Hello,

We are a consumer brand for radio-controlled toys and want to add a ready-to-fly racing quadcopter for teenagers and adults who are buying their first fast one. A contract manufacturer will build it, about 30,000 a year. It sits between the cheap and the middle price range, so cost matters a great deal, and tooling has to pay for itself.

It should look like the racers that hobbyists build: slim arms, small round motor pods, an open frame and a glossy body shell. It belongs to the 260 mm class. We will sell rotor guards separately, so leave a place to fix them and keep the craft with guards inside a 260 mm square. Height must stay under 95 mm for the box, and flying mass under 140 g.

We want seven minutes on a charge in gentle flying and at least 35 km/h in still air. It must work with our four-channel 2.4 GHz handset and our charger for single 3.7 V lithium cells. It is flown in dry weather, indoors and out. The pilot must be able to tell front from back in the air, also at dusk.

Beginners land hard. A flat landing from 10 cm must do no harm, and a flat drop from half a metre should not break it. A worn motor or a broken arm must be replaceable at home with a small screwdriver. The battery has to come out without tools, and the owner must be able to cut the power by hand without taking the shell off.

The manufacturer is a toy moulder. Assembly is by hand with power screwdrivers and small presses, and there is no plastic welding. Please avoid left and right versions of a piece wherever you can, because each one is another mould.

Regards

---

**What the numbers ask for**

I budget 110 g. Adding up the groups gives more: frame 39 g, canopy 8, motors 20, pod covers and feet 14, rotors 11, electronics and screws 13, cell 19, together 124 g. I size for that, 1.22 N.

Each rotor must hold 0.3 N in hover and about 0.5 N for a lively climb. I design the arms for 0.6 N of lift each.

A flat landing from 10 cm is the harder case. If the feet give about 3.2 mm, the peak is 2 × 1.22 N × 100 mm / 3.2 mm = 76 N, or 19 N a foot. That is about 62 g, and it makes the 19 g cell press down with 12 N.

**Four rotors inside 260 mm**

I put the rotor axes on a 133 mm square with 95 mm propellers. The discs span 228 mm, which leaves 16 mm on each side for guards. Larger propellers lift more efficiently, but 114 mm ones pushed out to the 260 mm limit leave the guards no room.

The body runs between the discs. The front arms sweep forward by 8° and the rear arms back by 35°. The rear arms therefore meet the body about 35 mm ahead of their rotors, and the body can end at 144 mm long.

**Small motors that can hover for seven minutes**

Brushless motors would look right, but each needs a three-phase controller, which is hard to justify at this price. A coreless brushed motor, 8.5 × 20 mm, needs one transistor. It gives about 0.55 mN m an amp. Hover takes about 3.0 mN m at 8,400 rpm, so direct drive would need 5.5 A, far over the 1.5 A that I specify for continuous use. An 11:50 gear at 92% gives 2.3 mN m an amp, and hover drops to 1.3 A.

An upright motor with spur gears of that ratio would stand 12.2 mm off the rotor shaft. Its can would reach to 16.5 mm and spoil a small round pod. So the motor lies in the arm, which is 12.4 mm wide and 11.2 mm tall with its cover, and its pinion drives a crown wheel under the propeller. The visible pods are covers.

The controller is to limit each motor to 2.5 A, or 5.7 mN m at the rotor. At 3.7 V the voltage gives out first, at an estimated 10,600 rpm. Scaling from 0.62 N at 11,800 rpm, that is 4 × 0.50 = 2.0 N, or 1.6 times the weight.

**One moulding sets the mesh**

With module 0.4 teeth, tolerances decide whether the gears run. The arm therefore carries the motor's saddles and both bronze bushes in one ABS moulding. The wheel runs under the arm's deck and pushes the lift into the lower bush. The 0.15 mm of end play can only open the mesh.

The pinion is PA6 and the wheel acetal, an unlike pair that runs well dry. The shaft is stainless steel, ground to 1.96 mm for the 2 mm bushes. An acetal adapter on its tip drives the propeller by two flats, so the screw on top carries no torque. A right-hand screw on a clockwise propeller could still work loose and let it fly off, so those two propellers have left-hand screws. They are black, since a right-hand one put back by mistake would spoil the adapter's thread. They fit the same adapters, but are one more kind to stock. Propellers are PA6 with three blades, and are the only pieces made in two hands.

**Arms that plug in**

A one-piece frame would save screws, but one broken arm would scrap it all and it needs a large mould. I use two hubs with short inner arms. Each outer arm enters by a 12.5 mm tenon and is held by two screws from below. The same arm fits all four corners.

Under each pod hangs a PA6 foot, a curved hook with a zigzag spring inside. It snaps over the pod housing and is screwed to the arm, so landing loads reach the arm and not the gears.

**The body as a box**

The bottom plate, two identical 1.2 mm side plates, the nose, the tail upright and the battery tray form an open box, all in ABS. The canopy is 1 mm polypropylene, which bends in a crash where a stiffer shell would crack. Its gloss has to come from a polished mould and is to be judged on samples. Its front edge slides under two nubs on the nose, and two spring clips hold it on pegs at the tail.

The front pod housings and propellers are red and the rear ones black, from the same moulds. Two clear lamps face forward and two red ones sit in the tail.

**Power and wiring**

A 750 mAh single cell lies on the tray under a hook-and-loop strap, set aft to balance the nose. Its plug is the main switch. It stands behind the cell in a bay that the side plates leave open, so finger and thumb reach it with the canopy on. That way the hand passes the rear blades, so a red tape loop for pulling the plug is glued to its narrow sides. The loop stands 12 mm out of the slot in the canopy's roof, where the fingers stay 29 mm above the blades. A pull of 15 N puts 0.4 MPa on the glue. It would also lift the craft, which weighs 1.2 N, so the other hand must press the roof down over the tail upright, 27 mm above the blades. Under the controller's limit the four motors take at most 10 A, and the plug is rated at 15 A. A plinth on the rear hub takes the push on its socket, and a hood on the tray takes the pull.

One 29.8 × 42 mm board lies under the tray with the radio, sensors and motor switches. Its six sockets face down over windows in the bottom plate. Motor leads run inside the arms.

**Making it by hand**

At 30,000 a year nearly everything is injection moulded. Slides form the side bosses and the canopy's flanks. The shaft is headed, knurled and ground, and the barometer's foam is die-cut. Bushes, motors, lamps, connectors, clips and screws are bought. Nothing is welded: lamps, foam and pull loop are glued, and the sockets, the aerial and the battery socket's leads are soldered to the board.

Each arm is built first: bushes, shaft with wheel from below, adapter pressed on over a feeler gauge, motor, cover, housing, cap and foot. The arms drop into the upturned hubs with their leads, so nothing is threaded. The board and the lamps' leads go on the bottom plate, then the hubs, nose and tail. The plugs are pressed in from below. Tray, side plates, cell, canopy and propellers follow. The battery plug goes in last, with its loop already up through the roof.

To change a motor, the owner takes off propeller, cap, foot, housing and cover, or swaps the whole outer arm.

**Check against the brief**

- 260 mm square with guards: the bare craft is 228 mm. Guards fix under the outer screw of each pod cap; their fit is to be tested.
- Height under 95 mm: met, 88 mm at the end of the pull loop, which folds down, and 83.4 mm at the canopy's peak.
- Mass under 140 g: met by the sum, 124 g, though over my own budget. To be weighed.
- Seven minutes: 4 × 1.3 A × 7/60 h = 0.61 Ah, 81% of the cell. To be tested; racing will shorten it.
- 35 km/h: with an assumed 60 cm² of drag area the drag is about 0.34 N, a tilt of 16°. To be tested.
- Landing from 10 cm: I estimate up to 27 MPa in the arm, more at sharp corners, against a yield of about 45. The peak at those corners is still to be worked out, with the radius named below. To be tested.
- Drop from 0.5 m: not met by the sum. On the same springs the arm sees 27 × √5 = 60 MPa, over its yield. The sharp corners of the hubs' lead tunnels and of the rear skirt's step probably yield locally. The feet need more travel and those corners a radius, to be worked out and drop-tested before release; this may cost height.
- Handset and charger: the cell is a single 3.7 V one, but I need your charger's plug and charging current, and your handset's radio protocol, before I can say that they match; radio link to be tested, and the controller's program is still to be written.
- Front from back: met by day, by the colours. How far the lamps show at dusk is to be tested.
- Dry weather, indoors and out: it needs no seals. How warm the motors get in their ABS arms on a hot day is to be tested.
- Battery without tools: met, as two clips, canopy, plug and strap all come undone by hand. Power cut with the shell on: by the loop that pulls the plug from above while the other hand holds the tail down; that its glue bears the 15 N is to be shown by pull tests. Plugging in still brings the fingers past the rear blades, so the controller is to hold the motors off until the throttle has been closed and opened again.
- Motor or arm changed with a screwdriver: the screws allow it, if spare motors come with their pinions on, and spare arms with bushes, shaft, wheel and adapter fitted. Passing the new lead and plug through the closed hub is to be tested.
- No handed pieces: met except for the propellers and the bought motors, which come in two directions, as do the propellers' screws.
- Cost: not costed. Twenty moulds and 52 screws weigh on the price. Unit cost, with the tooling spread over 30,000 a year, must be worked out against your target price before moulds are ordered.

Other weak spots remain. The centre of mass lies about 3 mm ahead of the rotors' centre, so the front motors work a little harder. A 20 N push on the battery plug leaves no margin at the stress ABS bears for long; for a moment I estimate that the hub holds about 44 N. The feet's longer travel and the corners' radius are not in the model yet.

design.py (build123d, millimetres) builds the pieces and their assembly, and ends with product, the parts list, where each made piece names the folder of its shop programs. Its other words: bodies: what moves as one, the first standing still; joins: how the copies of a body hold; joints: a tree, each at 0 in the pose drawn; couples: gears, screws, belts and cables; cables: drawn only; order: each copy with the way it comes from, and how far; show: about six seconds of the product at work; yearly: how many are made in a year; spec: the ratings, loads, sizes and flows of such a product; drives: what moves each axis; balances: it walks, flies, swims or balances; tolerances: datums, sizes and fits that matter, by piece. Part 1 of 2:

FILE: design.py
"""Toy racing quadcopter, 260 mm class. The nose points to -y; pod pieces are built round the rotor axis, with +x toward the body."""
import math
from functools import cache

from build123d import *


# ---- Layout
SPAN = 66.5  # rotor axes from the middle, across and along
FRONT_SWEEP, REAR_SWEEP = 8, 35
WALL = 1.1
DRAFT = 0.8
PLAY = 0.1
# Each rotor: place, heading of its arm, hand (+1 anticlockwise from above), heading of its first blade
ROTORS = {
    "front left": (SPAN, -SPAN, 180 - FRONT_SWEEP, -1, 58),
    "front right": (-SPAN, -SPAN, FRONT_SWEEP, 1, 31),
    "rear right": (-SPAN, SPAN, -REAR_SWEEP, -1, 110),
    "rear left": (SPAN, SPAN, 180 + REAR_SWEEP, 1, 35),
}
PODS = [Pos(x, y) * Rot(0, 0, heading) for x, y, heading, _, _ in ROTORS.values()]

# ---- Tapping screws 1.7 x 5 and 1.7 x 6: each engages two diameters or more
SCREW_D, SCREW_L, LONG_SCREW_L = 1.7, 5, 6
PILOT_D, CLEAR_D, BOSS_D = 1.35, 1.9, 3.8
PILOT_DEEP, BORE_DRAFT = 5.2, 0.6
SMALL_SCREW_D, SMALL_PILOT_D, SMALL_CLEAR_D = 1.4, 1.1, 1.6  # tapping screws 1.4 x 5, for propellers and feet
LEAD_IN = 0.4

# ---- Bottom plate
BASE_Z, FLOOR_Z, RIM_Z = 19.7, 20.8, 21.5
BODY_X, CAGE_X = 16.2, 15.3  # half widths of the hubs, and between the side plates
CAGE_Y = (-36.5, 21.5)
BASE_OUTLINE = [(11.2, -81.8), (BODY_X, -72), (BODY_X, CAGE_Y[0]), (CAGE_X, CAGE_Y[0]), (CAGE_X, CAGE_Y[1]), (BODY_X, CAGE_Y[1]), (BODY_X, 43), (13.6, 47.5), (13.6, 53.5)]
BASE_RECESS = [(10.4, -80.5), (14.2, -72), (14.2, 43), (12.3, 47), (12.3, 52.2)]  # inside the rim
BASE_WINDOWS = [(-20.5, 20.2, 25), (8.5, 20.2, 25), (-53, 20, 17), (29, 14, 7)]  # y, width, length: the plugs lie over the two large ones
RAIL_W, RAIL_SLOT_W = 11, 8.4
RAIL_TIP, RAIL_SLOT_START, RAIL_STEP = 28.7, 31.3, 43.5  # from the rotor axis
RAIL_TIP_Z = (20.1, 21.25)
RAIL_PAD_W = 7.4
RAIL_SLOT_END = {"front": 49, "rear": 56}
STUB_ROOT = {"front": 54, "rear": 67}
LUG_L, LUG_W, LUG_TOP, EDGE_RIB_Z = 4.2, 4, 24.2, 23.9
KEY_L, KEY_OUT = 2, 0.6  # keys in the ends of the side plates' long slots
NOSE_PIN, TAIL_PIN, PIN_D, PIN_TOP = (8.85, -79.5), (11.05, 50.85), 2.2, 23.3  # pins in the inside corners of nose and tail

# ---- Hubs with the inner arms
ARM_TOP, ARM_SEAM, ARM_SHOULDER = 31.5, 24.5, 29.5
ARM_HALF, ARM_TOP_HALF = 6.2, 4.8
ARM_JOINT, TENON_END, STUB_SKIRT_Z = 37, 49.5, 22.3
ARM_SCREWS = [(41, 1.6), (47, 1.6)]  # off the middle, beside the motor's leads
FRONT_HUB = [(13.6, -74.3), (BODY_X, -67), (BODY_X, -37)]
REAR_HUB = [(BODY_X, 22), (BODY_X, 43), (13.6, 47.3)]
HUMP_Z, HUMP_SLOPE = 34.2, 42
FRONT_HUMP = [(10.5, -72.5), (14.6, -67), (14.6, -49), (11.5, -45)]
REAR_HUMP = [(11.5, 23.5), (14.6, 27), (14.6, 42), (12.5, 44)]
HUB_SCREWS = {"front": (7.5, -66), "rear": (7.5, 38)}
PEDESTAL_D, PEDESTAL_Z = 6.2, 27
DECK_SCREW = (11.5, -41)
TUNNEL_W, TUNNEL_Z = 22, 28.3
LEAD_GATE_W, LEAD_GATE_Z, LAMP_GATE_W, LAMP_GATE_Z = 21.6, 28.3, 9, 27.5

# ---- Outer arm and drive
POD_R = 12.7
ARM_BOTTOM, KEEL_X, KEEL_Z = 20.3, 28.5, 21.5
ARM_BOTTOM_HALF, KEEL_HALF = 5.2, 3.7
ARM_WALL, BAY_FLOOR, KEEL_T, LIP_Z = 1.25, 21.3, 1.6, 28.9
MOTOR_D, MOTOR_L, MOTOR_X, MOTOR_Z = 8.5, 20, 14.3, 26  # 8520 coreless motor
MOTOR_SHAFT_D, MOTOR_SHAFT_L, MOTOR_KNURL = 1.0, 5.5, 0.04
PINION_BORE, PINION_BORE_BAND, PINION_CHAMFER = 0.99, 0.03, 0.3  # the bore is held to plus or minus its band, so that the motor's knurl always bites
BAY_END = MOTOR_X + MOTOR_L + 0.3
JAW_Z, GRIP, RIB = 27.2, 0.2, 1.3  # GRIP: how far the motor spreads its saddles
SADDLES = (19.5, KEEL_X - RIB / 2)
BAY_VENTS, BAY_VENT_W = [(15.3, 18.4), (20.6, 26.6)], 4.4  # under the motor
COVER_X, TONGUE_L, TONGUE_W, COVER_RIBS, COVER_RIB_Z = 9.9, 1.8, 7, (16.5, 32), 28.3
CARRIER = [(-8.9, 2.4), (-2, ARM_HALF)]  # the arm runs on through the pod, over the wheel, and carries both bushes
DECK_Z, CARRIER_TOP, WHEEL_ROOM_R = ARM_SEAM + WALL, 30.6, 11.5
PINION_WINDOW, PINION_WINDOW_HALF, PINION_WINDOW_Z, STOP_Z = (8.4, 11.8), 3.1, 23, 25
MODULE, PINION_TEETH, WHEEL_TEETH, PRESSURE_ANGLE = 0.4, 11, 50, 20
PINION_SHIFT, PINION_BACKLASH, WHEEL_BACKLASH = 0.25, 0.13, 0.07  # 0.2 in flight: the wheel may lie 0.16 high before it binds
PINION_X, PINION_L, PINION_TIP_R, PINION_ROOT_R = 8.8, 2.5, 2.6, 1.7
CROWN_R, CROWN_TIP_Z, CROWN_ROOT_Z = (9.8, 11), 24.1, 23.2
WHEEL_Z, WHEEL_HUB_D, WHEEL_HOLE_D, WHEEL_HOLE_R = 22.3, 4.2, 3.8, 6
BUSH_D, BUSH_BORE, BUSH_L, TUBE_D = 4, 2, 2, 6  # sintered bush 2 x 4 x 2
LOWER_BUSH_Z, UPPER_BUSH_Z, SHAFT_WAY_D = 23.5, 30.2, 3.2
END_PLAY = 0.15  # set with a feeler gauge as the adapter is pressed on; the rotor is drawn in flight, with its wheel against the lower bush
SHAFT_D, SHAFT_STOCK_D, SHAFT_Z, KNURL_TOP = 1.96, 2.0, (19.4, 38.4), 23
SHAFT_TIP_D, SHAFT_TIP_Z, SHAFT_STEP_L = 1.8, 35.4, 0.2  # set down so that its cross knurl, pitch 0.3 and 1.92 over the teeth, passes the bushes
SHAFT_CHAMFER, TIGHT = 0.3, 0.04

# ---- Pod
BAND_Z, BAND_TOP, BAND_WALL, ROOF_R = ARM_BOTTOM + PLAY, 30.9, 1.0, 10.75
ROOF_Z = CARRIER_TOP + BAND_WALL
ROOF_VENTS, ROOF_VENT_R, ROOF_VENT_D = (45, 90, 135, 225, 270, 315), 7.4, 3.6
BLEND = [(8, 8.8), (8.3, 9.55), (10.6, 7.9), (12.1, 7.5), (12.1, 6), (10.2, 6)]  # the band runs out along the arm
CATCHES, CATCH_W, CATCH_OUT, CATCH_Z = (116, 180, 244), 3.8, 0.55, (21.5, 22.9)
CAP_Z, CAP_TOP_R, CAP_SKIRT_Z, CAP_BOSS_D, CAP_BORE, CAP_BOSS_Z = 33.4, 10.3, 31.8, 7.8, 5.6, 35
CAP_UNDER_Z, CAP_UNDER_R, CAP_PAD_D = 32.4, 10, 5
SPOKES, SPOKE_W, SPOKE_UP = 6, 2.4, 0.5
VENT_R, SCREW_VENT_R, VENT_ANGLES = (4.8, 9.3), (8.9, 9.9), (5, 21)
CAP_SCREW_R, CAP_SCREW_Z, CAP_POCKET_D = 6.4, 32.6, 3.5
BOWL_R, BOWL_Z, BOWL_BOTTOM_R, BOWL_LOW_Z, BOWL_HIGH_Z = 13.75, 17.2, 11.6, 22.2, 25.2
CATCH_WINDOW = 4.3
TAB, TAB_W = [(7, 17.4), (12.9, 16.2), (14.9, 17), (15.8, 18.6), (15.8, ARM_BOTTOM), (7, ARM_BOTTOM)], 5.9  # a loop under the arm
TAB_WINDOW, FOOT_SCREW_X, FOOT_SCREW_Z = [(11.3, 17.5), (13.9, 17.5), (14.7, 18.4), (14.7, 19.1), (11.3, 19.1)], 13, 19.1
BOWL_WALL, ACCESS_D = 1.0, 2.9
HOOK = [(-13.55, 20.4), (-8.5, 6), (4, 0)]  # outside of the landing hook: root, belly, sole
HOOK_T, HOOK_W, TOE_W, TOE_X = 1.4, 5.8, 4.6, 6.6
HOOK_RIB, HOOK_RIB_BACK = [(-10.1, 17.6), (-7.1, 8.3), (-2, 3)], [(-12.6, 17.6), (-8, 6.5), (-2, 2.1)]  # inside the hook
HOOK_RIB_W, TOE_WEB = 1.3, [(-0.8, 1.6), (3, 0.8), (3, 3.6)]  # under the spring
ZIGZAG = [(5.8, 17.8), (5.8, 15.2), (2.9, 11.6), (10.3, 6.8), (-1.2, 1.9)]
ZIGZAG_T, ZIGZAG_W, ZIGZAG_R = 1.1, 3.8, 1.5

# ---- Propeller, and the adapter on the shaft's end that it slips over
SLEEVE_D, SLEEVE_Z, HUB_D, HUB_Z, RECESS_D, RECESS_Z = 5.2, 34.2, 8.6, (42.7, 47.2), 3.4, 45.4
HUB_ROUND = 1.8
BLADES = 3
BLADE_NOSE, BLADE_TAIL = 0.45, 0.3  # thickness at the leading and the trailing edge
AEROFOIL = [(0.15, 0.88), (0.4, 1), (0.7, 0.78)]  # share of the chord, share of the thickness
# radius, leading edge (across, height), trailing edge (across, height), thickness, camber
BLADE = [(2.2, 2.8, 46.3, -2.1, 44.6, 1.7, 0.5), (7, 4.4, 46.9, -4.5, 43.3, 1.3, 0.5), (15, 5.6, 47.2, -5.9, 43.1, 1.05, 0.6),
         (27, 5.8, 47.2, -6.2, 43.8, 0.9, 0.55), (39, 4.5, 46.9, -5.1, 44.6, 0.8, 0.4), (47.4, 2.7, 46.4, -3.1, 45.3, 0.7, 0.2)]
ADAPTER_D, ADAPTER_Z, ADAPTER_CONE = 3.7, (UPPER_BUSH_Z + BUSH_L + END_PLAY, 44.2), 0.5
ADAPTER_FLATS, ADAPTER_FLATS_Z, ADAPTER_PILOT_Z, SLIP = 2.9, 40, 39.4, 0.12  # SLIP: the propeller's play, across

# ---- Side plate (y, z)
PLATE_T = 1.2
LATTICE_Y, LATTICE_Z = -7.5, 43
LOW_SCREWS, TRAY_SCREWS = [(-34, 22), (19, 22)], [(-30, 51.4), (15, 51.4)]
NOSE_SCREW, TAIL_SCREW = (-60.5, 62.6), (54, 63.3)
PLATE_SCREWS = [*LOW_SCREWS, *TRAY_SCREWS, NOSE_SCREW, TAIL_SCREW]
PLATE_OUTLINE = [(-36.3, BASE_Z), (21.3, BASE_Z), (21.3, 24), (17.3, 27.5), (17.3, 48.5), (33, 58), (38, 60.5), (56.5, 60.8), (56.5, 65.5), (35, 66), (17, 57.5), (-30, 57.5),
                 (-42, 70.6), (-46, 70.2), (-52, 67.5), (-63, 68), (-66, 63), (-64, 58.3), (-55, 57), (-32.3, 46.3), (-32.3, 27.5), (-36.3, 24)]
ARROW = [(0, 3), (10.6, 3), (10.6, 4.4), (14.2, 0)]  # a quarter of the middle window
SIDE_WINDOW = [(11.6, 7.4), (21, 7.4), (21, 2), (16.3, 2)]
LATTICE_SLOT, LATTICE_SLOT_Z = (17, 5.2), 8.6
SLIT, SLIT_AT = (4.2, 1.1), (15, 12)
LONG_SLOT, LONG_SLOT_Z = (39, 2), 25.2
KEY_YS = [LATTICE_Y + way * (LONG_SLOT[0] - KEY_L - 3 * PLAY) / 2 for way in (1, -1)]

# ---- Nose: height, y and half width of the front, y and half width of the rear edge
NOSE = [(RIM_Z, -81.7, 11, -74.5, 13.7), (31.3, -82.4, 10.9, -74.5, 13.6), (35.3, -81.3, 11.1, -74, 13.7), (42.5, -79.1, 7.2, -69.5, 8.3), (52.8, -76.4, 7.4, -67.5, 8.5),
        (58.7, -74.8, 12, -57, 12.25), (73.5, -74.4, 12, -46, 12.4), (84, -70.4, 9, -45, 9.35)]
NOSE_BEVEL, HOOD_Z, HOOD_RIDGE = 0.6, 82.4, 0.6
NOSE_WALL = 1.0
NOSE_WINDOW = [(10.2, 62), (10.3, 73.3), (8.3, 80.5), (0, 81.1)]
NUB_AT, NUB_D, NUB_X = (-46.6, 80.65), 1.6, 12.5
RAMP, RAMP_T = [(-49.5, 74.7), (-49.5, 78), (-46.4, 78.2), (-40, 75.5), (-40, 74.9)], 1.6  # lifts the canopy's front edge under the nub
BEAD, BEAD_UP = [(-74, 59.5), (-73.7, 73.5), (-70.7, 81.3), (-68.7, 81.3), (-71.7, 73.2), (-72, 59.5)], 0.35  # along the front of each cheek
NOSE_FOOT_Y, TAIL_FOOT_Y, FOOT_BOSS_H = -78.2, 50.3, 5.5
LAMP_Z, LAMP_FACE_Y, LAMP_BACK_Y, LAMP_PIVOT_Y, LAMP_SEAT_X = 71.2, -72.4, -64.5, -70, 12.5
LAMP_W, LAMP_H, LAMP_R, LAMP_PITCH, LAMP_LED_Y = 15.8, 12.8, 3.6, 7.2, -65.5
LAMP_EAR_X, LAMP_EAR_D, LAMP_EAR_END = 11.02, 3.6, -66.5  # the ears bear on the hood's cheeks
GUIDE_X, GUIDE_Y, GUIDE_T = 10.3, (-73.7, -64.5), 1.2  # ribs over and under each ear keep the block level
LED_D, LED_FLANGE, LED_LEG = 5, 1, 4  # standard 5 mm (T-1 3/4) lamp

# ---- Tail upright
TAIL_Y = (47.5, 50.5, 53.3)  # front edge, crest, back
TAIL_OUTLINE = [(13.5, RIM_Z), (13.5, 36.4), (7, 43), (7, 54), (CAGE_X, 60.5), (CAGE_X, 69), (14.3, 71.2), (11.8, 73.5)]
PEG_X, PEG_D, PEG_TOP, CLIP_Z, CLIP_HOLE_D, CLIP_WIRE = 11.3, 3.4, 78.7, 75.05, 1.2, 0.6
TAIL_LED_X, TAIL_LED_Z = 5.5, 33.4

# ---- Canopy
SKIN = 1.0
PANEL_UP, SHOULDER_R = 0.6, 5
ROOF = [(-60.5, 78.6), (-8, 82.8), (11, 80.4), (61.5, 73)]  # y and height of the roof's edge
CANOPY_SECTION = [(0, 0.6), (12.3, 0), (15.5, -2), (17.6, -8), (18.1, -40)]  # from the roof's edge
FLANK_SECTION = [(16.6, -7), (17.6 + PANEL_UP, -11), (18 + PANEL_UP, -33)]
CANOPY_EDGE = [(-60.5, 68.6), (-57.8, 66.3), (-56, 60.6), (-52.3, 55.5), (-47.2, 52.6), (-41.7, 51.8), (-37.7, 53.2), (-24.7, 53.2), (-13, 51.7), (-1.2, 51.4), (14, 58.2), (35.2, 64.2), (61.5, 65.3), (61, 70.5), (59, 76)]
PANELS = [[(-60.5, 68.6), (-51, 69), (-37.7, 53.2), (-24.7, 53.2), (-2, 72.6), (-8, 75), (-60.5, 70.8)], [(-13, 51.7), (-1.2, 51.4), (14, 58.2), (31, 63), (19, 71), (4.5, 71)],
          [(18.4, 73.2), (35.4, 63.7), (58, 63.7), (58, 73.2)]]
HOOD_GAP_X, HOOD_GAP_Y, HATCH_X, HATCH_Y = 11.6, -44.6, 7.9, 11
VENT_D, VENT_PITCH, VENT_Y = 2.9, (3.55, 5.3), -24.6
VENT_ROWS = [(3, 0.5), (4, 0.3), (3, -0.3), (4, -1)]  # holes in each row from the middle outward, and the row's shift

# ---- Battery, tray and board
CELL, CELL_Y = (20, 42, 11), 14  # 3.7 V 750 mAh pouch cell; it lies aft to balance the nose, and fingers pinch its end behind the side plates
TRAY_Z, TRAY_FRONT, POST_T = 40, -17.4, 1.3
TRAY_RIB_H, TRAY_STOP_H, FENCE_L, FENCE_H, CELL_PLAY = 2.2, 5.5, 4, 3.5, 0.3
CELL_BAY = (CELL_Y - CELL[1] / 2 - CELL_PLAY, CELL_Y + CELL[1] / 2 + CELL_PLAY)
TRAY_SLOTS, TRAY_SLOT, TRAY_SLOT_Y = (-11.3, -5.65, 0, 5.65, 11.3), (2.6, 13), 4
TRAY_FOOT, TRAY_FOOT_D = (6.8, 29.6), 5.9  # hollow feet, screwed to the rear hub
STRAP_W, STRAP_T, STRAP_TAB = 10, 0.8, 3
BOARD_Z, BOARD_T, BOARD_W, BOARD_Y, BOARD_R = 30, 1.0, 29.8, (-27, 15), 1.5
BOARD_HOLES = [(x, y) for y in (-24.3, 12.3) for x in (-12.3, 12.3)]
BOARD_HOLE_D = 2.0
BOARD_PIN, BOARD_PIN_D = (11.8, 8.6), 1.2  # a pair at the rear only, so the board fits one way round
SOCKET_PITCH, SOCKET_Y, SOCKET, SOCKET_PIN_PITCH = 7, (-18.5, 6.5), (6.2, 5.6, 2.3), 2.2  # low wire-to-board connector: its plug presses in flat
PLUG, PLUG_HEAD, PLUG_OUT = (4.8, 3.8, 1.7), 1.4, 0.8  # its head overhangs the socket at both ends, for a fingernail
POWER, POWER_FLANGE, POWER_PIN_PITCH, POWER_PLUG_H = (7.4, 4, 6.5), (9, 5.6, 1.2), 3, 7.5  # two-pole battery connector on leads, 15 A
POWER_Y, POWER_Z = 40.2, 42.1  # in the open bay behind the cell, where finger and thumb reach in from both sides with the canopy on
POWER_AT, POWER_HOLE_D = (0, 12.4), 1.2  # where its leads are soldered into the board
PULL_W, PULL_T, PULL_Z = 4, 0.5, (50.2, 88)  # tape loop on the battery plug, from over the tray's hood to 12 mm above the canopy's roof
SHIELD_W, SHIELD_Y, SHIELD_H = 21, (-22.9, -2), 4.1
FOAM, FOAM_AT = (6, 6, 3), (5.8, -6.6)  # the barometer squeezes it by a third
AERIAL_AT, AERIAL_D, AERIAL_L, AERIAL_LEAN = (-3.5, -25.2), 1.3, 31, 10
AERIAL_CORE, AERIAL_HOLE_D = 0.5, 0.7


def across(half):
    """A whole outline from its right half."""
    return [*half, *((-x, y) for x, y in reversed(half) if x)]


def outline(points, plane=Plane.XY, inset=0.0, r=0.0):
    """A sketch of a polygon on a plane, set in by a wall and with its corners rounded."""
    area = sum(a[0] * b[1] - a[1] * b[0] for a, b in zip(points, [*points[1:], points[0]]))
    with BuildSketch(plane) as sketch:
        Polygon(*(points if area > 0 else points[::-1]), align=None)
        if inset:
            offset(amount=-inset, kind=Kind.INTERSECTION)
        if r:
            fillet(sketch.vertices(), r)
    return sketch.sketch


def oblong(x0, x1, y0, y1, plane=Plane.XY, r=0.0):
    return outline([(x0, y0), (x1, y0), (x1, y1), (x0, y1)], plane, r=r)


def discs(places, d, plane=Plane.XY):
    with BuildSketch(plane) as sketch:
        with Locations(*places):
            Circle(d / 2)
    return sketch.sketch


def pilots(places, plane, depth):
    """Drafted holes for tapping screws, from the plane along its normal."""
    with BuildPart() as holes:
        extrude(discs(places, PILOT_D + 0.05, plane), depth, taper=BORE_DRAFT)
    return holes.part


def locating_pin(at, d, low, high):
    """An upright pin with a lead-in."""
    with BuildPart() as pin:
        with Locations((*at, low)):
            Cylinder(d / 2, high - low, align=(Align.CENTER, Align.CENTER, Align.MIN))
        chamfer(pin.edges().group_by(Axis.Z)[-1], d / 4)
    return pin.part


def level(z):
    return Plane.XY.offset(z)


def side(x):
    """The plane at x, with y and z as its coordinates."""
    return Plane.YZ.offset(x)


def station(y):
    """The plane at y, with x and z as its coordinates; it faces forward."""
    return Plane.XZ.offset(-y)


def both(x, y):
    return [(x, y), (-x, y)]


def lean(height):
    return height * math.tan(math.radians(DRAFT))


def polar(r, angle):
    return r * math.cos(math.radians(angle)), r * math.sin(math.radians(angle))


def pods_at(end):
    return PODS[:2] if end == "front" else PODS[2:]


def arm_section(bottom, wall=0.0):
    """The upper shell of an arm, or with a wall the room in it."""
    half = ARM_HALF - wall
    return across([(half + lean(ARM_SEAM - bottom), bottom), (half - lean(ARM_SHOULDER - ARM_SEAM), ARM_SHOULDER - 0.3 * wall), (ARM_TOP_HALF - 0.55 * wall, ARM_TOP - wall)])


def make_bottom_plate():
    with BuildPart() as plate:
        extrude(outline(across(BASE_OUTLINE), level(BASE_Z)), RIM_Z - BASE_Z)
        extrude(outline(across(BASE_RECESS), level(FLOOR_Z)), RIM_Z, mode=Mode.SUBTRACT)
        for end in ("front", "rear"):  # slotted rails under the arms
            for pod in pods_at(end):
                extrude(pod * oblong(RAIL_STEP, STUB_ROOT[end], -RAIL_W / 2, RAIL_W / 2, level(BASE_Z)), FLOOR_Z - BASE_Z)
                extrude(pod * oblong(RAIL_TIP, RAIL_STEP + WALL, -RAIL_W / 2, RAIL_W / 2, level(RAIL_TIP_Z[0])), RAIL_TIP_Z[1] - RAIL_TIP_Z[0])
                extrude(pod * oblong(RAIL_SLOT_START, RAIL_SLOT_END[end], -RAIL_SLOT_W / 2, RAIL_SLOT_W / 2, r=1), RIM_Z, mode=Mode.SUBTRACT)
                extrude(pod * oblong(RAIL_TIP, RAIL_SLOT_START, -RAIL_PAD_W / 2, RAIL_PAD_W / 2, level(RAIL_TIP_Z[1])), KEEL_Z - RAIL_TIP_Z[1])  # bears on the arm
        for y, width, length in BASE_WINDOWS:
            extrude(oblong(-width / 2, width / 2, y - length / 2, y + length / 2, r=1), RIM_Z, mode=Mode.SUBTRACT)
        for x, y in both(*BOARD_PIN):  # pins that locate the board, each on a rib of its post
            extrude(oblong(x - 0.75, x + 0.75, y - 0.9, BOARD_HOLES[-1][1] - 1, level(BOARD_Z)), FLOOR_Z - BOARD_Z, taper=-BORE_DRAFT)
            add(locating_pin((x, y), BOARD_PIN_D, BOARD_Z, BOARD_Z + BOARD_T + LEAD_IN))
        for at in (*both(*NOSE_PIN), *both(*TAIL_PIN)):
            add(locating_pin(at, PIN_D, FLOOR_Z, PIN_TOP))
        for places, top in ((BOARD_HOLES, BOARD_Z), (both(*DECK_SCREW), ARM_TOP - WALL)):  # posts
            extrude(discs(places, BOSS_D + 2 * lean(top - FLOOR_Z), level(FLOOR_Z)), top - FLOOR_Z, taper=DRAFT)
            add(pilots(places, level(top), -PILOT_DEEP), mode=Mode.SUBTRACT)
            extrude(discs(places, CLEAR_D - 0.2, level(BASE_Z)), top - PILOT_DEEP - WALL - BASE_Z, taper=DRAFT, mode=Mode.SUBTRACT)  # cored from below
        hub_screws = [p for at in HUB_SCREWS.values() for p in both(*at)]
        extrude(discs(hub_screws, PEDESTAL_D, level(FLOOR_Z)), PEDESTAL_Z + 0.8 - FLOOR_Z, taper=DRAFT)  # hollow pedestals whose cups locate the hubs
        extrude(discs(hub_screws, BOSS_D - PLAY, level(PEDESTAL_Z)), WALL, mode=Mode.SUBTRACT)
        extrude(discs(hub_screws, BOSS_D, level(BASE_Z)), PEDESTAL_Z - WALL - BASE_Z, taper=DRAFT, mode=Mode.SUBTRACT)
        feet = [(0, NOSE_FOOT_Y), (0, TAIL_FOOT_Y)]
        extrude(discs(feet, BOSS_D + 2 * WALL, level(FLOOR_Z)), RIM_Z - FLOOR_Z)
        extrude(discs(hub_screws + feet, CLEAR_D), PEDESTAL_Z, mode=Mode.SUBTRACT)
        for way in (1, -1):  # edge ribs from lug to lug
            extrude(oblong(way * (CAGE_X - RIB), way * CAGE_X, LOW_SCREWS[0][0], LOW_SCREWS[1][0], level(FLOOR_Z)), EDGE_RIB_Z - FLOOR_Z, taper=BORE_DRAFT)
            for y in KEY_YS:  # keys that carry the side plate until it is screwed
                high = LONG_SLOT[1] / 2 - PLAY
                extrude(oblong(way * (CAGE_X - RIB - 0.5), way * CAGE_X, y - KEY_L / 2, y + KEY_L / 2, level(FLOOR_Z)), LONG_SLOT_Z + high - FLOOR_Z)
                extrude(oblong(y - KEY_L / 2, y + KEY_L / 2, LONG_SLOT_Z - high, LONG_SLOT_Z + high, side(way * CAGE_X)), way * KEY_OUT, taper=10)
        for y, z in LOW_SCREWS:  # lugs for the side plates
            for way in (1, -1):
                extrude(oblong(way * (CAGE_X - LUG_L), way * CAGE_X, y - LUG_W / 2, y + LUG_W / 2, level(RIM_Z - WALL)), WALL)
                extrude(oblong(way * (CAGE_X - LUG_L), way * CAGE_X, y - LUG_W / 2, y + LUG_W / 2, level(RIM_Z)), LUG_TOP - RIM_Z, taper=DRAFT)
                extrude(discs([(y, z)], PILOT_D, side(way * CAGE_X)), -way * LUG_L, mode=Mode.SUBTRACT)
    return plate.part


def hub_body(end, wall=0.0):
    """A hub with its hump and two inner arms, or with a wall the room in it."""
    plan, hump = (FRONT_HUB, FRONT_HUMP) if end == "front" else (REAR_HUB, REAR_HUMP)
    rise = HUMP_Z - ARM_TOP
    with BuildPart() as body:
        extrude(outline(across(plan), level(RIM_Z), inset=wall), ARM_TOP - wall - RIM_Z, taper=DRAFT)
        loft([outline(across(hump), level(ARM_TOP - wall), inset=wall / 2), outline(across(hump), level(HUMP_Z - wall), inset=wall / 2 + rise * math.tan(math.radians(HUMP_SLOPE)))])
        for pod in pods_at(end):
            extrude(pod * outline(arm_section(RIM_Z if wall else STUB_SKIRT_Z, wall), side(ARM_JOINT + PLAY - wall)), STUB_ROOT[end] - ARM_JOINT + wall)
    return body.part


def hub_gates(end):
    """Openings in the hub's end walls, for the leads."""
    plan = FRONT_HUB if end == "front" else REAR_HUB
    inner, outer = (plan[-1][1], plan[0][1]) if end == "front" else (plan[0][1], plan[-1][1])
    with BuildPart() as gates:
        for y, width, top in ((inner, LEAD_GATE_W, LEAD_GATE_Z), (outer, LAMP_GATE_W, LAMP_GATE_Z)):
            extrude(oblong(-width / 2, width / 2, y - 1.5 * WALL, y + 1.5 * WALL, level(RIM_Z)), top - RIM_Z, taper=DRAFT)
    return gates.part


def arm_seats(end, bottom):
    """What is taken off the inner arms for the plug-in arms: all beyond their drafted mouths, and all over their tenons that lies under bottom."""
    mouth = ARM_JOINT + PLAY
    seat = [(mouth - 2, RIM_Z), (TENON_END + PLAY, RIM_Z), (TENON_END + PLAY, bottom), (mouth + lean(bottom - ARM_SEAM), bottom), (mouth + lean(ARM_TOP - ARM_SEAM), ARM_TOP), (mouth - 2, ARM_TOP)]
    with BuildPart() as seats:
        for pod in pods_at(end):
            extrude(pod * outline(seat, Plane.XZ), ARM_HALF + PLAY, both=True)
    return seats.part


def hub_ribs(end):
    """The inner arms' walls run on across the hub and meet in its middle, over a tunnel for the leads."""
    plan = FRONT_HUB if end == "front" else REAR_HUB
    with BuildPart() as ribs:
        for pod in pods_at(end):
            with BuildPart() as pair:
                for way in (1, -1):
                    extrude(pod * oblong(TENON_END, 2 * SPAN, way * (ARM_HALF - WALL + PLAY / 2), way * ARM_HALF, level(STUB_SKIRT_Z)), HUMP_Z - STUB_SKIRT_Z, taper=-BORE_DRAFT)
                split(bisect_by=Plane.YZ, keep=Keep.TOP if pod.position.X > 0 else Keep.BOTTOM)
        extrude(outline(across(plan), inset=WALL / 2), HUMP_Z, mode=Mode.INTERSECT)
        add(hub_body(end, WALL / 2), mode=Mode.INTERSECT)
        extrude(oblong(-TUNNEL_W / 2, TUNNEL_W / 2, -2 * SPAN, 2 * SPAN, level(RIM_Z)), TUNNEL_Z - RIM_Z, taper=DRAFT, mode=Mode.SUBTRACT)
    return ribs.part


def hub(end):
    with BuildPart() as shell:
        add(hub_body(end))
        add(arm_seats(end, ARM_SEAM), mode=Mode.SUBTRACT)
        add(hub_body(end, WALL), mode=Mode.SUBTRACT)
        add(hub_ribs(end))
        add(hub_gates(end), mode=Mode.SUBTRACT)
        seat, roof = KEEL_Z + KEEL_T, ARM_TOP - WALL
        for pod in pods_at(end):  # screw bosses of the plug-in arm, each on a cross rib
            extrude(pod * discs(ARM_SCREWS, BOSS_D - 0.2, level(seat)), roof + WALL / 2 - seat, taper=-DRAFT)
            for x, _ in ARM_SCREWS:
                extrude(pod * outline(arm_section(LIP_Z + 0.3, WALL / 2), side(x)), WALL / 2, both=True)
            add(pod * pilots(ARM_SCREWS, level(seat), roof - seat), mode=Mode.SUBTRACT)
        extrude(discs(both(*HUB_SCREWS[end]), BOSS_D - 0.2, level(PEDESTAL_Z)), HUMP_Z - PEDESTAL_Z - WALL / 2, taper=-DRAFT)
        add(pilots(both(*HUB_SCREWS[end]), level(PEDESTAL_Z), HUMP_Z - WALL - PEDESTAL_Z), mode=Mode.SUBTRACT)
        if end == "front":
            extrude(discs(both(*DECK_SCREW), CLEAR_D, level(ARM_TOP)), -WALL, mode=Mode.SUBTRACT)
        else:  # bosses for the tray's feet, and the plinth that takes the push on the battery socket; its leads leave by the open front
            extrude(discs(both(*TRAY_FOOT), BOSS_D - 0.2, level(HUMP_Z - LUG_L)), LUG_L - WALL / 2, taper=-DRAFT)
            extrude(discs(both(*TRAY_FOOT), PILOT_D, level(HUMP_Z)), -LUG_L, mode=Mode.SUBTRACT)
            x, front, back = POWER_FLANGE[0] / 2 - PLAY, POWER_Y - POWER_FLANGE[1] / 2, POWER_Y + POWER_FLANGE[1] / 2 - PLAY
            plinth = across([(x, back), (x, front), (x - 1, front), (x - 1, back - 1)])
            extrude(outline(plinth, level(POWER_Z)), ARM_TOP + 1 - POWER_Z, taper=-BORE_DRAFT)
    return shell.part


def make_front_hub():
    return hub("front")


def make_rear_hub():
    return hub("rear")


def bush_seat(z, way):
    """A bush's seat, with its mouth at z, going up (way 1) or down. The rotor's thrust presses the bush against the seat's shoulder."""
    bore = (BUSH_D - TIGHT) / 2
    with BuildPart() as seat:
        revolve(outline([(0, z), (bore + 0.3, z), (bore, z + way * 0.3), (bore, z + way * BUSH_L), (0, z + way * BUSH_L)], Plane.XZ))
    return seat.part


def along(half):
    """A whole outline in plan from its half on the +y side."""
    return [*half, *((x, -y) for x, y in reversed(half))]


def make_arm():
    """A plug-in arm. One moulding holds the motor and both bushes, so it alone sets the mesh; the wheel runs under its deck."""
    inner, tenon, crease = ARM_HALF - ARM_WALL, ARM_HALF - WALL - PLAY, ARM_SEAM - 0.5
    trough = across([(ARM_BOTTOM_HALF, ARM_BOTTOM), (ARM_HALF, crease), (ARM_HALF, ARM_SEAM)])
    keel = across([(KEEL_HALF, KEEL_Z), (ARM_HALF, crease), (ARM_HALF, ARM_SEAM)])
    rise, lane, jaw, tube_top = ARM_SHOULDER - ARM_SEAM, tenon - ARM_WALL, (MOTOR_D - GRIP) / 2, UPPER_BUSH_Z + BUSH_L
    with BuildPart() as arm:
        extrude(outline(trough, side(COVER_X)), KEEL_X - COVER_X)
        extrude(outline(keel, side(KEEL_X)), TENON_END - KEEL_X)
        extrude(oblong(COVER_X, POD_R - 1, -ARM_HALF, ARM_HALF, level(crease)), ARM_BOTTOM - crease, taper=DRAFT)  # fills the housing's notch
        extrude(outline(along([*CARRIER, (ARM_JOINT, ARM_HALF)]), level(ARM_SEAM)), rise, taper=DRAFT)
        top = tenon - lean(LIP_Z - ARM_SEAM)
        extrude(outline(across([(tenon, ARM_SEAM), (top, LIP_Z - LEAD_IN), (top - LEAD_IN, LIP_Z)]), side(BAY_END)), TENON_END - BAY_END)
        for way in (1, -1):  # lead-in at the tenon's end
            extrude(outline([(TENON_END - 2, way * tenon), (TENON_END, way * tenon), (TENON_END, way * (tenon - LEAD_IN))], level(ARM_SEAM)), rise, mode=Mode.SUBTRACT)
        extrude(discs([(0, 0)], 2 * WHEEL_ROOM_R, level(ARM_SEAM)), -rise, taper=-DRAFT, mode=Mode.SUBTRACT)
        extrude(outline(along([*CARRIER, (BAY_END + ARM_WALL, ARM_HALF)]), level(DECK_Z), inset=ARM_WALL), rise, taper=-DRAFT, mode=Mode.SUBTRACT)
        extrude(outline(across([(ARM_BOTTOM_HALF - 0.8, BAY_FLOOR), (inner - 0.05, ARM_SEAM), (inner, DECK_Z)]), side(POD_R)), KEEL_X - RIB / 2 - POD_R, mode=Mode.SUBTRACT)  # motor bay
        bay_end = [(BAY_VENT_W / 2, BAY_FLOOR), (inner - 0.25, crease), (inner - 0.05, ARM_SEAM), (inner, DECK_Z)]  # open below the brushes
        extrude(outline(across(bay_end), side(KEEL_X - RIB / 2)), BAY_END - KEEL_X + RIB / 2, mode=Mode.SUBTRACT)
        for start, end in BAY_VENTS:
            extrude(oblong(start, end, -BAY_VENT_W / 2, BAY_VENT_W / 2, level(ARM_BOTTOM), r=1), BAY_FLOOR - ARM_BOTTOM, mode=Mode.SUBTRACT)
        extrude(outline(across([(lane - 0.2, KEEL_Z + KEEL_T), (lane, ARM_SEAM), (lane + lean(rise), ARM_SHOULDER)]), side(BAY_END)), TENON_END, mode=Mode.SUBTRACT)  # way for the leads
        for x in SADDLES:  # saddles that spring round the motor
            extrude(oblong(x - RIB / 2, x + RIB / 2, -ARM_BOTTOM_HALF, ARM_BOTTOM_HALF, level(BAY_FLOOR)), JAW_Z - BAY_FLOOR, taper=DRAFT)
        with BuildSketch(side(MOTOR_X)):
            with Locations((0, MOTOR_Z)):
                Circle(MOTOR_D / 2)
                Rectangle(2 * jaw, MOTOR_D, mode=Mode.INTERSECT)
            Polygon(*across([(jaw, MOTOR_Z), (jaw, JAW_Z - 0.5), (jaw + 0.3, JAW_Z)]), align=None)
        extrude(amount=MOTOR_L, mode=Mode.SUBTRACT)
        extrude(oblong(POD_R - 0.5, MOTOR_X, -1.7, 1.7, level(BAY_FLOOR)), STOP_Z - BAY_FLOOR, taper=BORE_DRAFT)  # the motor's stop is the boss of the foot's screw
        half = PINION_WINDOW_HALF
        extrude(oblong(*PINION_WINDOW, -half, half, level(PINION_WINDOW_Z)), DECK_Z - PINION_WINDOW_Z, mode=Mode.SUBTRACT)
        extrude(oblong(PINION_WINDOW[0], MOTOR_X, -half, half, level(STOP_Z)), DECK_Z - STOP_Z, mode=Mode.SUBTRACT)
        extrude(discs([(FOOT_SCREW_X, 0)], SMALL_PILOT_D, level(ARM_BOTTOM)), STOP_Z - ARM_BOTTOM, mode=Mode.SUBTRACT)
        tube = [(0, LOWER_BUSH_Z), (TUBE_D / 2, LOWER_BUSH_Z), (TUBE_D / 2 + lean(tube_top - DECK_Z), DECK_Z - WALL / 2), (TUBE_D / 2, tube_top - 0.3), (TUBE_D / 2 - 0.3, tube_top), (0, tube_top)]
        revolve(outline(tube, Plane.XZ))
        extrude(discs(both(CAP_SCREW_R, 0), BOSS_D - 0.2, level(CARRIER_TOP)), DECK_Z - CARRIER_TOP, taper=-BORE_DRAFT)
        for x, y in ((CAP_SCREW_R, 0.45), (0.45, ARM_HALF - 0.4)):  # ribs from the tube to bosses and walls, on which the housing's roof lies
            extrude(oblong(-x, x, -y, y, level(CARRIER_TOP)), DECK_Z - CARRIER_TOP, taper=-BORE_DRAFT)
        add(pilots(both(CAP_SCREW_R, 0), level(CARRIER_TOP), DECK_Z - CARRIER_TOP), mode=Mode.SUBTRACT)
        add([bush_seat(LOWER_BUSH_Z, 1), bush_seat(tube_top, -1)], mode=Mode.SUBTRACT)
        extrude(discs([(0, 0)], SHAFT_WAY_D, level(UPPER_BUSH_Z)), LOWER_BUSH_Z - UPPER_BUSH_Z, taper=DRAFT, mode=Mode.SUBTRACT)
        extrude(discs(ARM_SCREWS, CLEAR_D, level(KEEL_Z)), KEEL_T, mode=Mode.SUBTRACT)
    return arm.part


def cover_body(wall=0.0):
    """An arm's cover, which parts from the arm at the shoulder, or with a wall the room in it."""
    with BuildPart() as body:
        extrude(outline(arm_section(ARM_SEAM, wall), side(COVER_X)), ARM_JOINT - PLAY - COVER_X)
        split(bisect_by=level(ARM_SHOULDER))
    return body.part


def make_arm_cover():
    roof, half = ARM_TOP - WALL, ARM_HALF - ARM_WALL - PLAY
    with BuildPart() as cover:
        add(cover_body())
        add(cover_body(WALL), mode=Mode.SUBTRACT)
        for x in COVER_RIBS:  # ribs that centre the cover and bear on the motor, which is thus shut in at its depth of mesh
            extrude(outline(across([(half - 0.2, COVER_RIB_Z), (half, COVER_RIB_Z + 0.4), (half, roof + PLAY)]), side(x)), RIB / 2, both=True)
        extrude(discs([(0, MOTOR_Z)], MOTOR_D, side(MOTOR_X)), MOTOR_L, mode=Mode.SUBTRACT)
        tongue = [(ARM_JOINT - 1.6, roof + PLAY), (ARM_JOINT - 1.6, roof - RIB), (ARM_JOINT + TONGUE_L, roof - RIB), (ARM_JOINT + TONGUE_L, roof - 0.3), (ARM_JOINT + TONGUE_L - 0.5, roof), (ARM_JOINT - 0.5, roof)]
        extrude(outline(tongue, Plane.XZ), TONGUE_W / 2, both=True)
    return cover.part


def housing_profile(wall=0.0):
    """The pod's band and roof, or with a wall the room in them."""
    top = POD_R - lean(BAND_TOP - CATCH_Z[1])
    if wall:
        return [(0, BAND_Z), (POD_R - wall, BAND_Z), (top - wall, BAND_TOP - 1.3), (ROOF_R - 0.7, ROOF_Z - wall), (0, ROOF_Z - wall)]
    return [(0, BAND_Z), (POD_R - 0.3, BAND_Z), (POD_R, BAND_Z + 0.3), (POD_R, CATCH_Z[1]), (top, BAND_TOP), (top - WALL, BAND_TOP), (ROOF_R, ROOF_Z), (0, ROOF_Z)]


def arm_notch(top):
    """Where the arm passes through the pod's wall."""
    with BuildPart() as notch:
        extrude(oblong(COVER_X - 0.4, 2 * POD_R, -ARM_HALF - 2 * PLAY, ARM_HALF + 2 * PLAY, level(ARM_BOTTOM)), top - ARM_BOTTOM, taper=DRAFT)
    return notch.part


def make_pod_housing():
    """A cover, piloted on the arm's tube and clamped to its bosses by the cap's screws. The rotor's wash goes through its roof to the motor."""
    with BuildPart() as housing:
        revolve(outline(housing_profile(), Plane.XZ))
        for way in (1, -1):
            extrude(outline([(x, way * y) for x, y in BLEND], level(CATCH_Z[1])), BAND_TOP - CATCH_Z[1], taper=DRAFT)
        revolve(outline(housing_profile(BAND_WALL), Plane.XZ), mode=Mode.SUBTRACT)
        add(arm_notch(ROOF_Z), mode=Mode.SUBTRACT)
        with BuildSketch(level(CARRIER_TOP)):
            Circle(TUBE_D / 2 + PLAY)
            with Locations(*both(CAP_SCREW_R, 0)):
                Circle(CLEAR_D / 2)
            with Locations(*(polar(ROOF_VENT_R, angle) for angle in ROOF_VENTS)):
                Circle(ROOF_VENT_D / 2)
        extrude(amount=BAND_WALL, mode=Mode.SUBTRACT)
        low, high = CATCH_Z
        catch = outline([(POD_R - 0.5, low), (POD_R, low), (POD_R + CATCH_OUT, high - 0.3), (POD_R + CATCH_OUT, high), (POD_R - 0.5, high)], Plane.XZ)
        for angle in CATCHES:  # barbs for the foot
            extrude(Rot(0, 0, angle) * catch, CATCH_W / 2, both=True)
    return housing.part


def make_pod_cap():
    """The rotor guards, which are accessories and are left off, go under its outer screw."""
    rim, screws = POD_R - lean(BAND_TOP - CATCH_Z[1]), both(CAP_SCREW_R, 0)
    with BuildPart() as cap:
        revolve(outline([(CAP_UNDER_R, CAP_UNDER_Z), (rim - WALL + PLAY, BAND_TOP), (rim, BAND_TOP), (rim, CAP_SKIRT_Z), (CAP_TOP_R, CAP_Z), (CAP_BOSS_D / 2, CAP_Z), (CAP_BOSS_D / 2, CAP_BOSS_Z - 0.4),
                         (CAP_BOSS_D / 2 - 0.4, CAP_BOSS_Z), (CAP_BORE / 2, CAP_BOSS_Z), (CAP_BORE / 2, CAP_UNDER_Z)], Plane.XZ))
        extrude(discs(screws, CAP_PAD_D - 0.4, level(ROOF_Z)), CAP_UNDER_Z - ROOF_Z, taper=-10)
        spoke = outline([(CAP_BOSS_D / 2 - 0.4, CAP_Z - PLAY), (CAP_TOP_R - 0.3, CAP_Z - PLAY), (rim - 0.3, CAP_SKIRT_Z - PLAY), (rim - PLAY, CAP_SKIRT_Z + SPOKE_UP), (CAP_TOP_R, CAP_Z + SPOKE_UP), (CAP_BOSS_D / 2 - 0.4, CAP_Z + SPOKE_UP)], Plane.XZ)
        for k in range(SPOKES):
            extrude(Rot(0, 0, 360 / SPOKES * (k + 0.5)) * spoke, SPOKE_W / 2, both=True)
        for k in range(SPOKES):
            sector = 360 / SPOKES * k
            near, far = SCREW_VENT_R if sector % 180 == 0 else VENT_R
            for way in (1, -1):  # two vents between spokes
                corners = [polar(r, sector + way * a) for r, a in ((near, VENT_ANGLES[0] + 1), (far, VENT_ANGLES[0] - 1), (far, VENT_ANGLES[1] + 1), (near, VENT_ANGLES[1] - 2))]
                extrude(outline(corners, level(CAP_UNDER_Z)), 2 * WALL, mode=Mode.SUBTRACT)
        add(arm_notch(ARM_TOP), mode=Mode.SUBTRACT)
        extrude(discs(screws, CAP_POCKET_D, level(CAP_SCREW_Z)), 2 * WALL, mode=Mode.SUBTRACT)
        extrude(discs(screws, CLEAR_D, level(ROOF_Z)), WALL, mode=Mode.SUBTRACT)
    return cap.part


def bowl_room():
    """Inside of the foot's bowl, which covers the wheel. Its shelf passes a landing to the housing and the arm."""
    bore, floor = POD_R + 0.15, BOWL_Z + BOWL_WALL
    profile = [(0, floor - 0.3), (BOWL_BOTTOM_R - 0.4, floor), (bore - 0.9, ARM_BOTTOM), (bore, ARM_BOTTOM), (bore + lean(CATCH_Z[1] - ARM_BOTTOM), CATCH_Z[1]), (bore + 0.2, BOWL_HIGH_Z), (0, BOWL_HIGH_Z)]
    with BuildPart() as room:
        revolve(outline(profile, Plane.XZ))
        extrude(oblong(TAB_WINDOW[0][0] - BOWL_WALL, BOWL_R, -BOWL_R, BOWL_R, level(ARM_BOTTOM)), BOWL_Z - ARM_BOTTOM, taper=-DRAFT, mode=Mode.SUBTRACT)  # wall behind the loop
    return room.part

def bowl_trim():
    """What is taken off the bowl's rim: it stands high only on the side away from the arm."""
    with BuildPart() as trim:
        extrude(outline([(-4.2, BOWL_HIGH_Z), (-3, BOWL_HIGH_Z - 0.6), (-2, BOWL_LOW_Z + 0.7), (-0.8, BOWL_LOW_Z), (2 * BOWL_R, BOWL_LOW_Z), (2 * BOWL_R, BOWL_HIGH_Z)], Plane.XZ), BOWL_R + 1, both=True)
        extrude(oblong(0, 2 * BOWL_R, -ARM_HALF - PLAY, ARM_HALF + PLAY, level(ARM_BOTTOM)), BOWL_LOW_Z - ARM_BOTTOM)
    return trim.part


def make_foot():
    """Three windows snap over the housing's barbs, and a screw in its loop holds it to the arm."""
    root, belly, sole = HOOK
    with BuildPart() as foot:
        with BuildSketch(Plane.XZ):  # landing hook
            with BuildLine():
                ThreePointArc(root, belly, sole)
                Polyline(sole, (TOE_X, 0.15), (TOE_X, HOOK_T), (sole[0], HOOK_T))
                ThreePointArc((sole[0], HOOK_T), (belly[0] + 0.75 * HOOK_T, belly[1] + 0.75 * HOOK_T), (root[0] + 1.2 * HOOK_T, root[1]))
                Line((root[0] + 1.2 * HOOK_T, root[1]), root)
            make_face()
        extrude(amount=HOOK_W / 2, both=True)
        with BuildSketch():  # it narrows to a round toe
            Polygon((-BOWL_R, -HOOK_W / 2), (TOE_X, -TOE_W / 2), (TOE_X, TOE_W / 2), (-BOWL_R, HOOK_W / 2), align=None)
            fillet(vertices().group_by(Axis.X)[-1], TOE_W / 2 - 0.2)
            Circle(BOWL_R - 0.2, mode=Mode.INTERSECT)
        extrude(amount=root[1], mode=Mode.INTERSECT)
        with BuildSketch(Plane.XZ):  # rib inside the hook, and web under the spring
            with BuildLine():
                ThreePointArc(*HOOK_RIB)
                ThreePointArc(*HOOK_RIB_BACK)
                Line(HOOK_RIB[0], HOOK_RIB_BACK[0])
                Line(HOOK_RIB[-1], HOOK_RIB_BACK[-1])
            make_face()
            Polygon(*TOE_WEB, align=None)
        extrude(amount=HOOK_RIB_W / 2, both=True)
        with BuildSketch(Plane.XZ):  # zigzag spring
            with BuildLine():
                FilletPolyline(*ZIGZAG, radius=ZIGZAG_R)
                offset(amount=ZIGZAG_T / 2, side=Side.BOTH)
            make_face()
        extrude(amount=ZIGZAG_W / 2, both=True)
        revolve(outline([(0, BOWL_Z - 0.3), (BOWL_BOTTOM_R, BOWL_Z), (BOWL_R - 0.6, BOWL_Z + 2), (BOWL_R, ARM_BOTTOM + 0.7), (BOWL_R, BOWL_HIGH_Z), (0, BOWL_HIGH_Z)], Plane.XZ))
        extrude(outline(TAB, Plane.XZ), TAB_W / 2, both=True)
        add(bowl_room(), mode=Mode.SUBTRACT)
        add(bowl_trim(), mode=Mode.SUBTRACT)
        low, high, x = CATCH_Z[0] - PLAY, CATCH_Z[1], polar(POD_R + CATCH_OUT / 2, CATCHES[0])[0]
        extrude(oblong(x - CATCH_WINDOW / 2, x + CATCH_WINDOW / 2, low, high, Plane.XZ), BOWL_R, both=True, mode=Mode.SUBTRACT)  # windows for the barbs
        extrude(oblong(-CATCH_WINDOW / 2, CATCH_WINDOW / 2, low, high, Plane.YZ), -BOWL_R, mode=Mode.SUBTRACT)
        extrude(outline(TAB_WINDOW, Plane.XZ), BOWL_R, both=True, mode=Mode.SUBTRACT)
        extrude(discs([(FOOT_SCREW_X, 0)], ACCESS_D, level(FOOT_SCREW_Z)), -BOWL_R, mode=Mode.SUBTRACT)
        extrude(discs([(FOOT_SCREW_X, 0)], SMALL_CLEAR_D, level(FOOT_SCREW_Z)), ARM_BOTTOM - FOOT_SCREW_Z, mode=Mode.SUBTRACT)
    return foot.part


def involute(angle):
    return math.tan(angle) - angle


def pinion_half_tooth(r):
    """Half the angle that a pinion tooth takes at radius r."""
    pitch_r, alpha = MODULE * PINION_TEETH / 2, math.radians(PRESSURE_ANGLE)
    at_pitch = (math.pi / 2 + 2 * PINION_SHIFT * math.tan(alpha)) / PINION_TEETH
    return at_pitch + involute(alpha) - involute(math.acos(min(1, pitch_r * math.cos(alpha) / r)))


def make_pinion():
    base_r = MODULE * PINION_TEETH / 2 * math.cos(math.radians(PRESSURE_ANGLE))
    radii = [PINION_ROOT_R, base_r, (base_r + PINION_TIP_R) / 2, PINION_TIP_R]
    pitch = 360 / PINION_TEETH
    halves = [math.degrees(pinion_half_tooth(r) - PINION_BACKLASH / 2 / r) for r in radii]
    with BuildPart() as pinion:
        with BuildSketch():
            with BuildLine():
                for k in range(PINION_TEETH):
                    rise, fall = ([polar(r, k * pitch + way * half) for r, half in zip(radii, halves)] for way in (-1, 1))
                    Line(*rise[:2])
                    ThreePointArc(*rise[1:])
                    Line(rise[-1], fall[-1])
                    ThreePointArc(*fall[1:])
                    Polyline(fall[1], fall[0], polar(PINION_ROOT_R, (k + 1) * pitch - halves[0]))
            make_face()
            Circle(PINION_BORE / 2, mode=Mode.SUBTRACT)
        extrude(amount=PINION_L)
        chamfer(pinion.edges().filter_by(GeomType.CIRCLE).sort_by(SortBy.LENGTH)[-2:], PINION_CHAMFER)
    return pinion.part


def crown_tooth(r):
    """A crown tooth's section at radius r: the rack that rolls with the pinion there."""
    rolling_r = r * PINION_TEETH / WHEEL_TEETH
    slope = math.tan(math.acos(MODULE * WHEEL_TEETH / 2 * math.cos(math.radians(PRESSURE_ANGLE)) / r))
    half = rolling_r * (math.pi / PINION_TEETH - pinion_half_tooth(rolling_r)) - WHEEL_BACKLASH / 2
    return across([(half + (MOTOR_Z - rolling_r - z) * slope, z) for z in (CROWN_ROOT_Z, CROWN_TIP_Z)])


def make_crown_wheel():
    """It is pressed on flush with the shaft's end. Its boss carries the lift into the lower bush."""
    low, high, bore, hub_r = SHAFT_Z[0], LOWER_BUSH_Z, (SHAFT_STOCK_D - TIGHT) / 2, WHEEL_HUB_D / 2
    with BuildPart() as tooth:
        loft([outline(crown_tooth(r), side(r)) for r in CROWN_R], ruled=True)
    with BuildPart() as wheel:
        revolve(outline([(bore, low), (hub_r - 0.2, low), (hub_r, WHEEL_Z), (CROWN_R[1] + PLAY, WHEEL_Z), (CROWN_R[1] + PLAY, CROWN_ROOT_Z), (hub_r, CROWN_ROOT_Z),
                         (hub_r - 0.3, high), (bore + 0.3, high), (bore, high - 0.3)], Plane.XZ))
        extrude(discs([polar(WHEEL_HOLE_R, a) for a in range(0, 360, 60)], WHEEL_HOLE_D), CROWN_TIP_Z, mode=Mode.SUBTRACT)
        with PolarLocations(0, WHEEL_TEETH, start_angle=180 / WHEEL_TEETH):
            add(tooth.part)
    return wheel.part


def make_rotor_shaft():
    """Knurled for the wheel; its other end passes through the bushes, and has a thinner, cross-knurled tip for the adapter."""
    low, high = SHAFT_Z
    r, seat, tip = SHAFT_D / 2, SHAFT_STOCK_D / 2, SHAFT_TIP_D / 2
    with BuildPart() as shaft:
        revolve(outline([(0, low), (r - SHAFT_CHAMFER, low), (seat, low + SHAFT_CHAMFER), (seat, KNURL_TOP), (r, KNURL_TOP), (r, SHAFT_TIP_Z - SHAFT_STEP_L), (tip, SHAFT_TIP_Z),
                         (tip, high - SHAFT_CHAMFER), (tip - SHAFT_CHAMFER, high), (0, high)], Plane.XZ))
    return shaft.part


def adapter_body(play=0.0):
    """The adapter's outside, or with play the propeller's socket: two flats drive it, and the cone at the top centres it under the screw."""
    low, high = ADAPTER_Z
    slope, r = math.tan(math.radians(BORE_DRAFT)), (ADAPTER_D + play) / 2
    top, flat = r - slope * (high - low), (ADAPTER_FLATS + play) / 2
    with BuildPart() as body:
        revolve(outline([(0, low), (r, low), (top, high - ADAPTER_CONE - play / 2), (top - ADAPTER_CONE - play / 2, high), (0, high)], Plane.XZ))
        for way in (1, -1):
            cut = [(r, ADAPTER_FLATS_Z - 0.4 + play), (flat, ADAPTER_FLATS_Z + play), (flat - slope * (high - ADAPTER_FLATS_Z), high), (r, high)]
            extrude(outline([(way * x, z) for x, z in cut], Plane.XZ), r, both=True, mode=Mode.SUBTRACT)
    return body.part


def make_adapter():
    """Centred on the shaft's journal and pressed on its knurled tip, which carries lift and torque.
    The propeller's screw carries no torque, and forms its own tight thread here, left-hand under the clockwise propellers."""
    low, high = ADAPTER_Z
    bore, grip, end = (SHAFT_D - TIGHT) / 2, (SHAFT_TIP_D - TIGHT) / 2, SHAFT_Z[1] + 0.3
    with BuildPart() as socket:
        revolve(outline([(0, low), (bore + 0.3, low), (bore, low + 0.3), (bore, SHAFT_TIP_Z), (grip, SHAFT_TIP_Z + SHAFT_STEP_L), (grip, end), (0, end)], Plane.XZ))
    with BuildPart() as adapter:
        add(adapter_body())
        add(socket.part, mode=Mode.SUBTRACT)
        extrude(discs([(0, 0)], SMALL_PILOT_D, level(high)), ADAPTER_PILOT_Z - high, mode=Mode.SUBTRACT)
    return adapter.part


def blade_section(row, hand):
    """An aerofoil on a parabolic camber line, with a round nose and a thin trailing edge."""
    r, lead, lead_z, trail, trail_z, thick, camber = row
    stations = [(0, BLADE_NOSE), *((f, share * thick) for f, share in AEROFOIL), (1, BLADE_TAIL)]
    with BuildSketch(side(r)) as section:
        with BuildLine():
            for way in (1, -1):
                Spline(*((hand * (lead + (trail - lead) * f), lead_z + (trail_z - lead_z) * f + 4 * camber * f * (1 - f) + way * t / 2) for f, t in stations))
            for y, z, t, out in ((hand * lead, lead_z, BLADE_NOSE, 0.4 * hand), (hand * trail, trail_z, BLADE_TAIL, -0.2 * hand)):
                ThreePointArc((y, z - t / 2), (y + out * t, z), (y, z + t / 2))
        make_face()
    return section.sketch


@cache
def propeller(hand):
    low, high = HUB_Z
    mouth = ADAPTER_D / 2 + SLIP / 2
    with BuildPart() as blade:
        loft([blade_section(row, hand) for row in BLADE])
    with BuildPart() as prop:
        revolve(outline([(0, SLEEVE_Z), (SLEEVE_D / 2 - PLAY, SLEEVE_Z), (SLEEVE_D / 2, low), (HUB_D / 2, low), (HUB_D / 2, high), (0, high)], Plane.XZ))
        fillet(prop.edges().group_by(Axis.Z)[-1], HUB_ROUND)
        with PolarLocations(0, BLADES):
            add(blade.part)
        add(adapter_body(SLIP), mode=Mode.SUBTRACT)
        revolve(outline([(0, SLEEVE_Z), (mouth + 0.15, SLEEVE_Z), (mouth - 0.15, SLEEVE_Z + 0.6), (0, SLEEVE_Z + 0.6)], Plane.XZ), mode=Mode.SUBTRACT)
        screw = [(0, ADAPTER_Z[1]), (SMALL_CLEAR_D / 2, ADAPTER_Z[1]), (SMALL_CLEAR_D / 2, RECESS_Z), (RECESS_D / 2 - PLAY, RECESS_Z), (RECESS_D / 2, high + 1), (0, high + 1)]
        revolve(outline(screw, Plane.XZ), mode=Mode.SUBTRACT)
    return prop.part


def make_propeller_cw():
    return propeller(-1)


def make_propeller_ccw():
    return propeller(1)


def make_side_plate():
    """Flat, with the craft's y and z as its x and y; the same piece serves both sides."""
    quarters = [(a, b) for a in (1, -1) for b in (1, -1)]
    with BuildPart() as plate:
        extrude(outline(PLATE_OUTLINE, r=1.8), PLATE_T)
        arrow = across([*ARROW[1:], *((x, -y) for x, y in ARROW[-2:0:-1])])
        extrude(outline([(LATTICE_Y + x, LATTICE_Z + y) for x, y in arrow]), PLATE_T, mode=Mode.SUBTRACT)
        for a, b in quarters:
            extrude(outline([(LATTICE_Y + a * x, LATTICE_Z + b * y) for x, y in SIDE_WINDOW], r=0.9), PLATE_T, mode=Mode.SUBTRACT)
        with BuildSketch():
            with Locations((LATTICE_Y, LATTICE_Z)):
                with GridLocations(0, 2 * LATTICE_SLOT_Z, 1, 2):
                    RectangleRounded(*LATTICE_SLOT, 1.2)
                with GridLocations(2 * SLIT_AT[0], 2 * SLIT_AT[1], 2, 2):
                    SlotOverall(*SLIT)
            with Locations((LATTICE_Y, LONG_SLOT_Z)):
                RectangleRounded(*LONG_SLOT, 0.3)
            with Locations(*PLATE_SCREWS):
                Circle(CLEAR_D / 2)
        extrude(amount=PLATE_T, mode=Mode.SUBTRACT)
    return plate.part


@cache
def nose_body(wall=0.0):
    """The waisted post and its hood, or with a wall the room in them, open at the back."""
    sections = []
    for k, (z, front, front_x, back, back_x) in enumerate(NOSE):
        flare, more = (back_x - front_x) / (back - front), 2 * wall
        thick = wall * (1.25 if 2 <= k <= 5 else 1) if k != 5 else wall * 1.3
        sections.append(outline(across([(front_x - thick - NOSE_BEVEL, front + wall), (front_x - thick + flare * (NOSE_BEVEL + wall), front + wall + NOSE_BEVEL), (back_x - thick + flare * more, back + more)]), level(z)))
    top, rise = HOOD_Z - wall, lean(50)
    with BuildPart() as body:
        loft(sections, ruled=True)
        roof = [(16, 0), (16, top - 7.6), (8.9 - 0.4 * wall, top), (0, top + HOOD_RIDGE)]
        loft([outline(across([(x, z + up) for x, z in roof]), station(y)) for y, up in ((-85, -0.3 * rise), (-35, 0.7 * rise))], mode=Mode.INTERSECT)
    return body.part
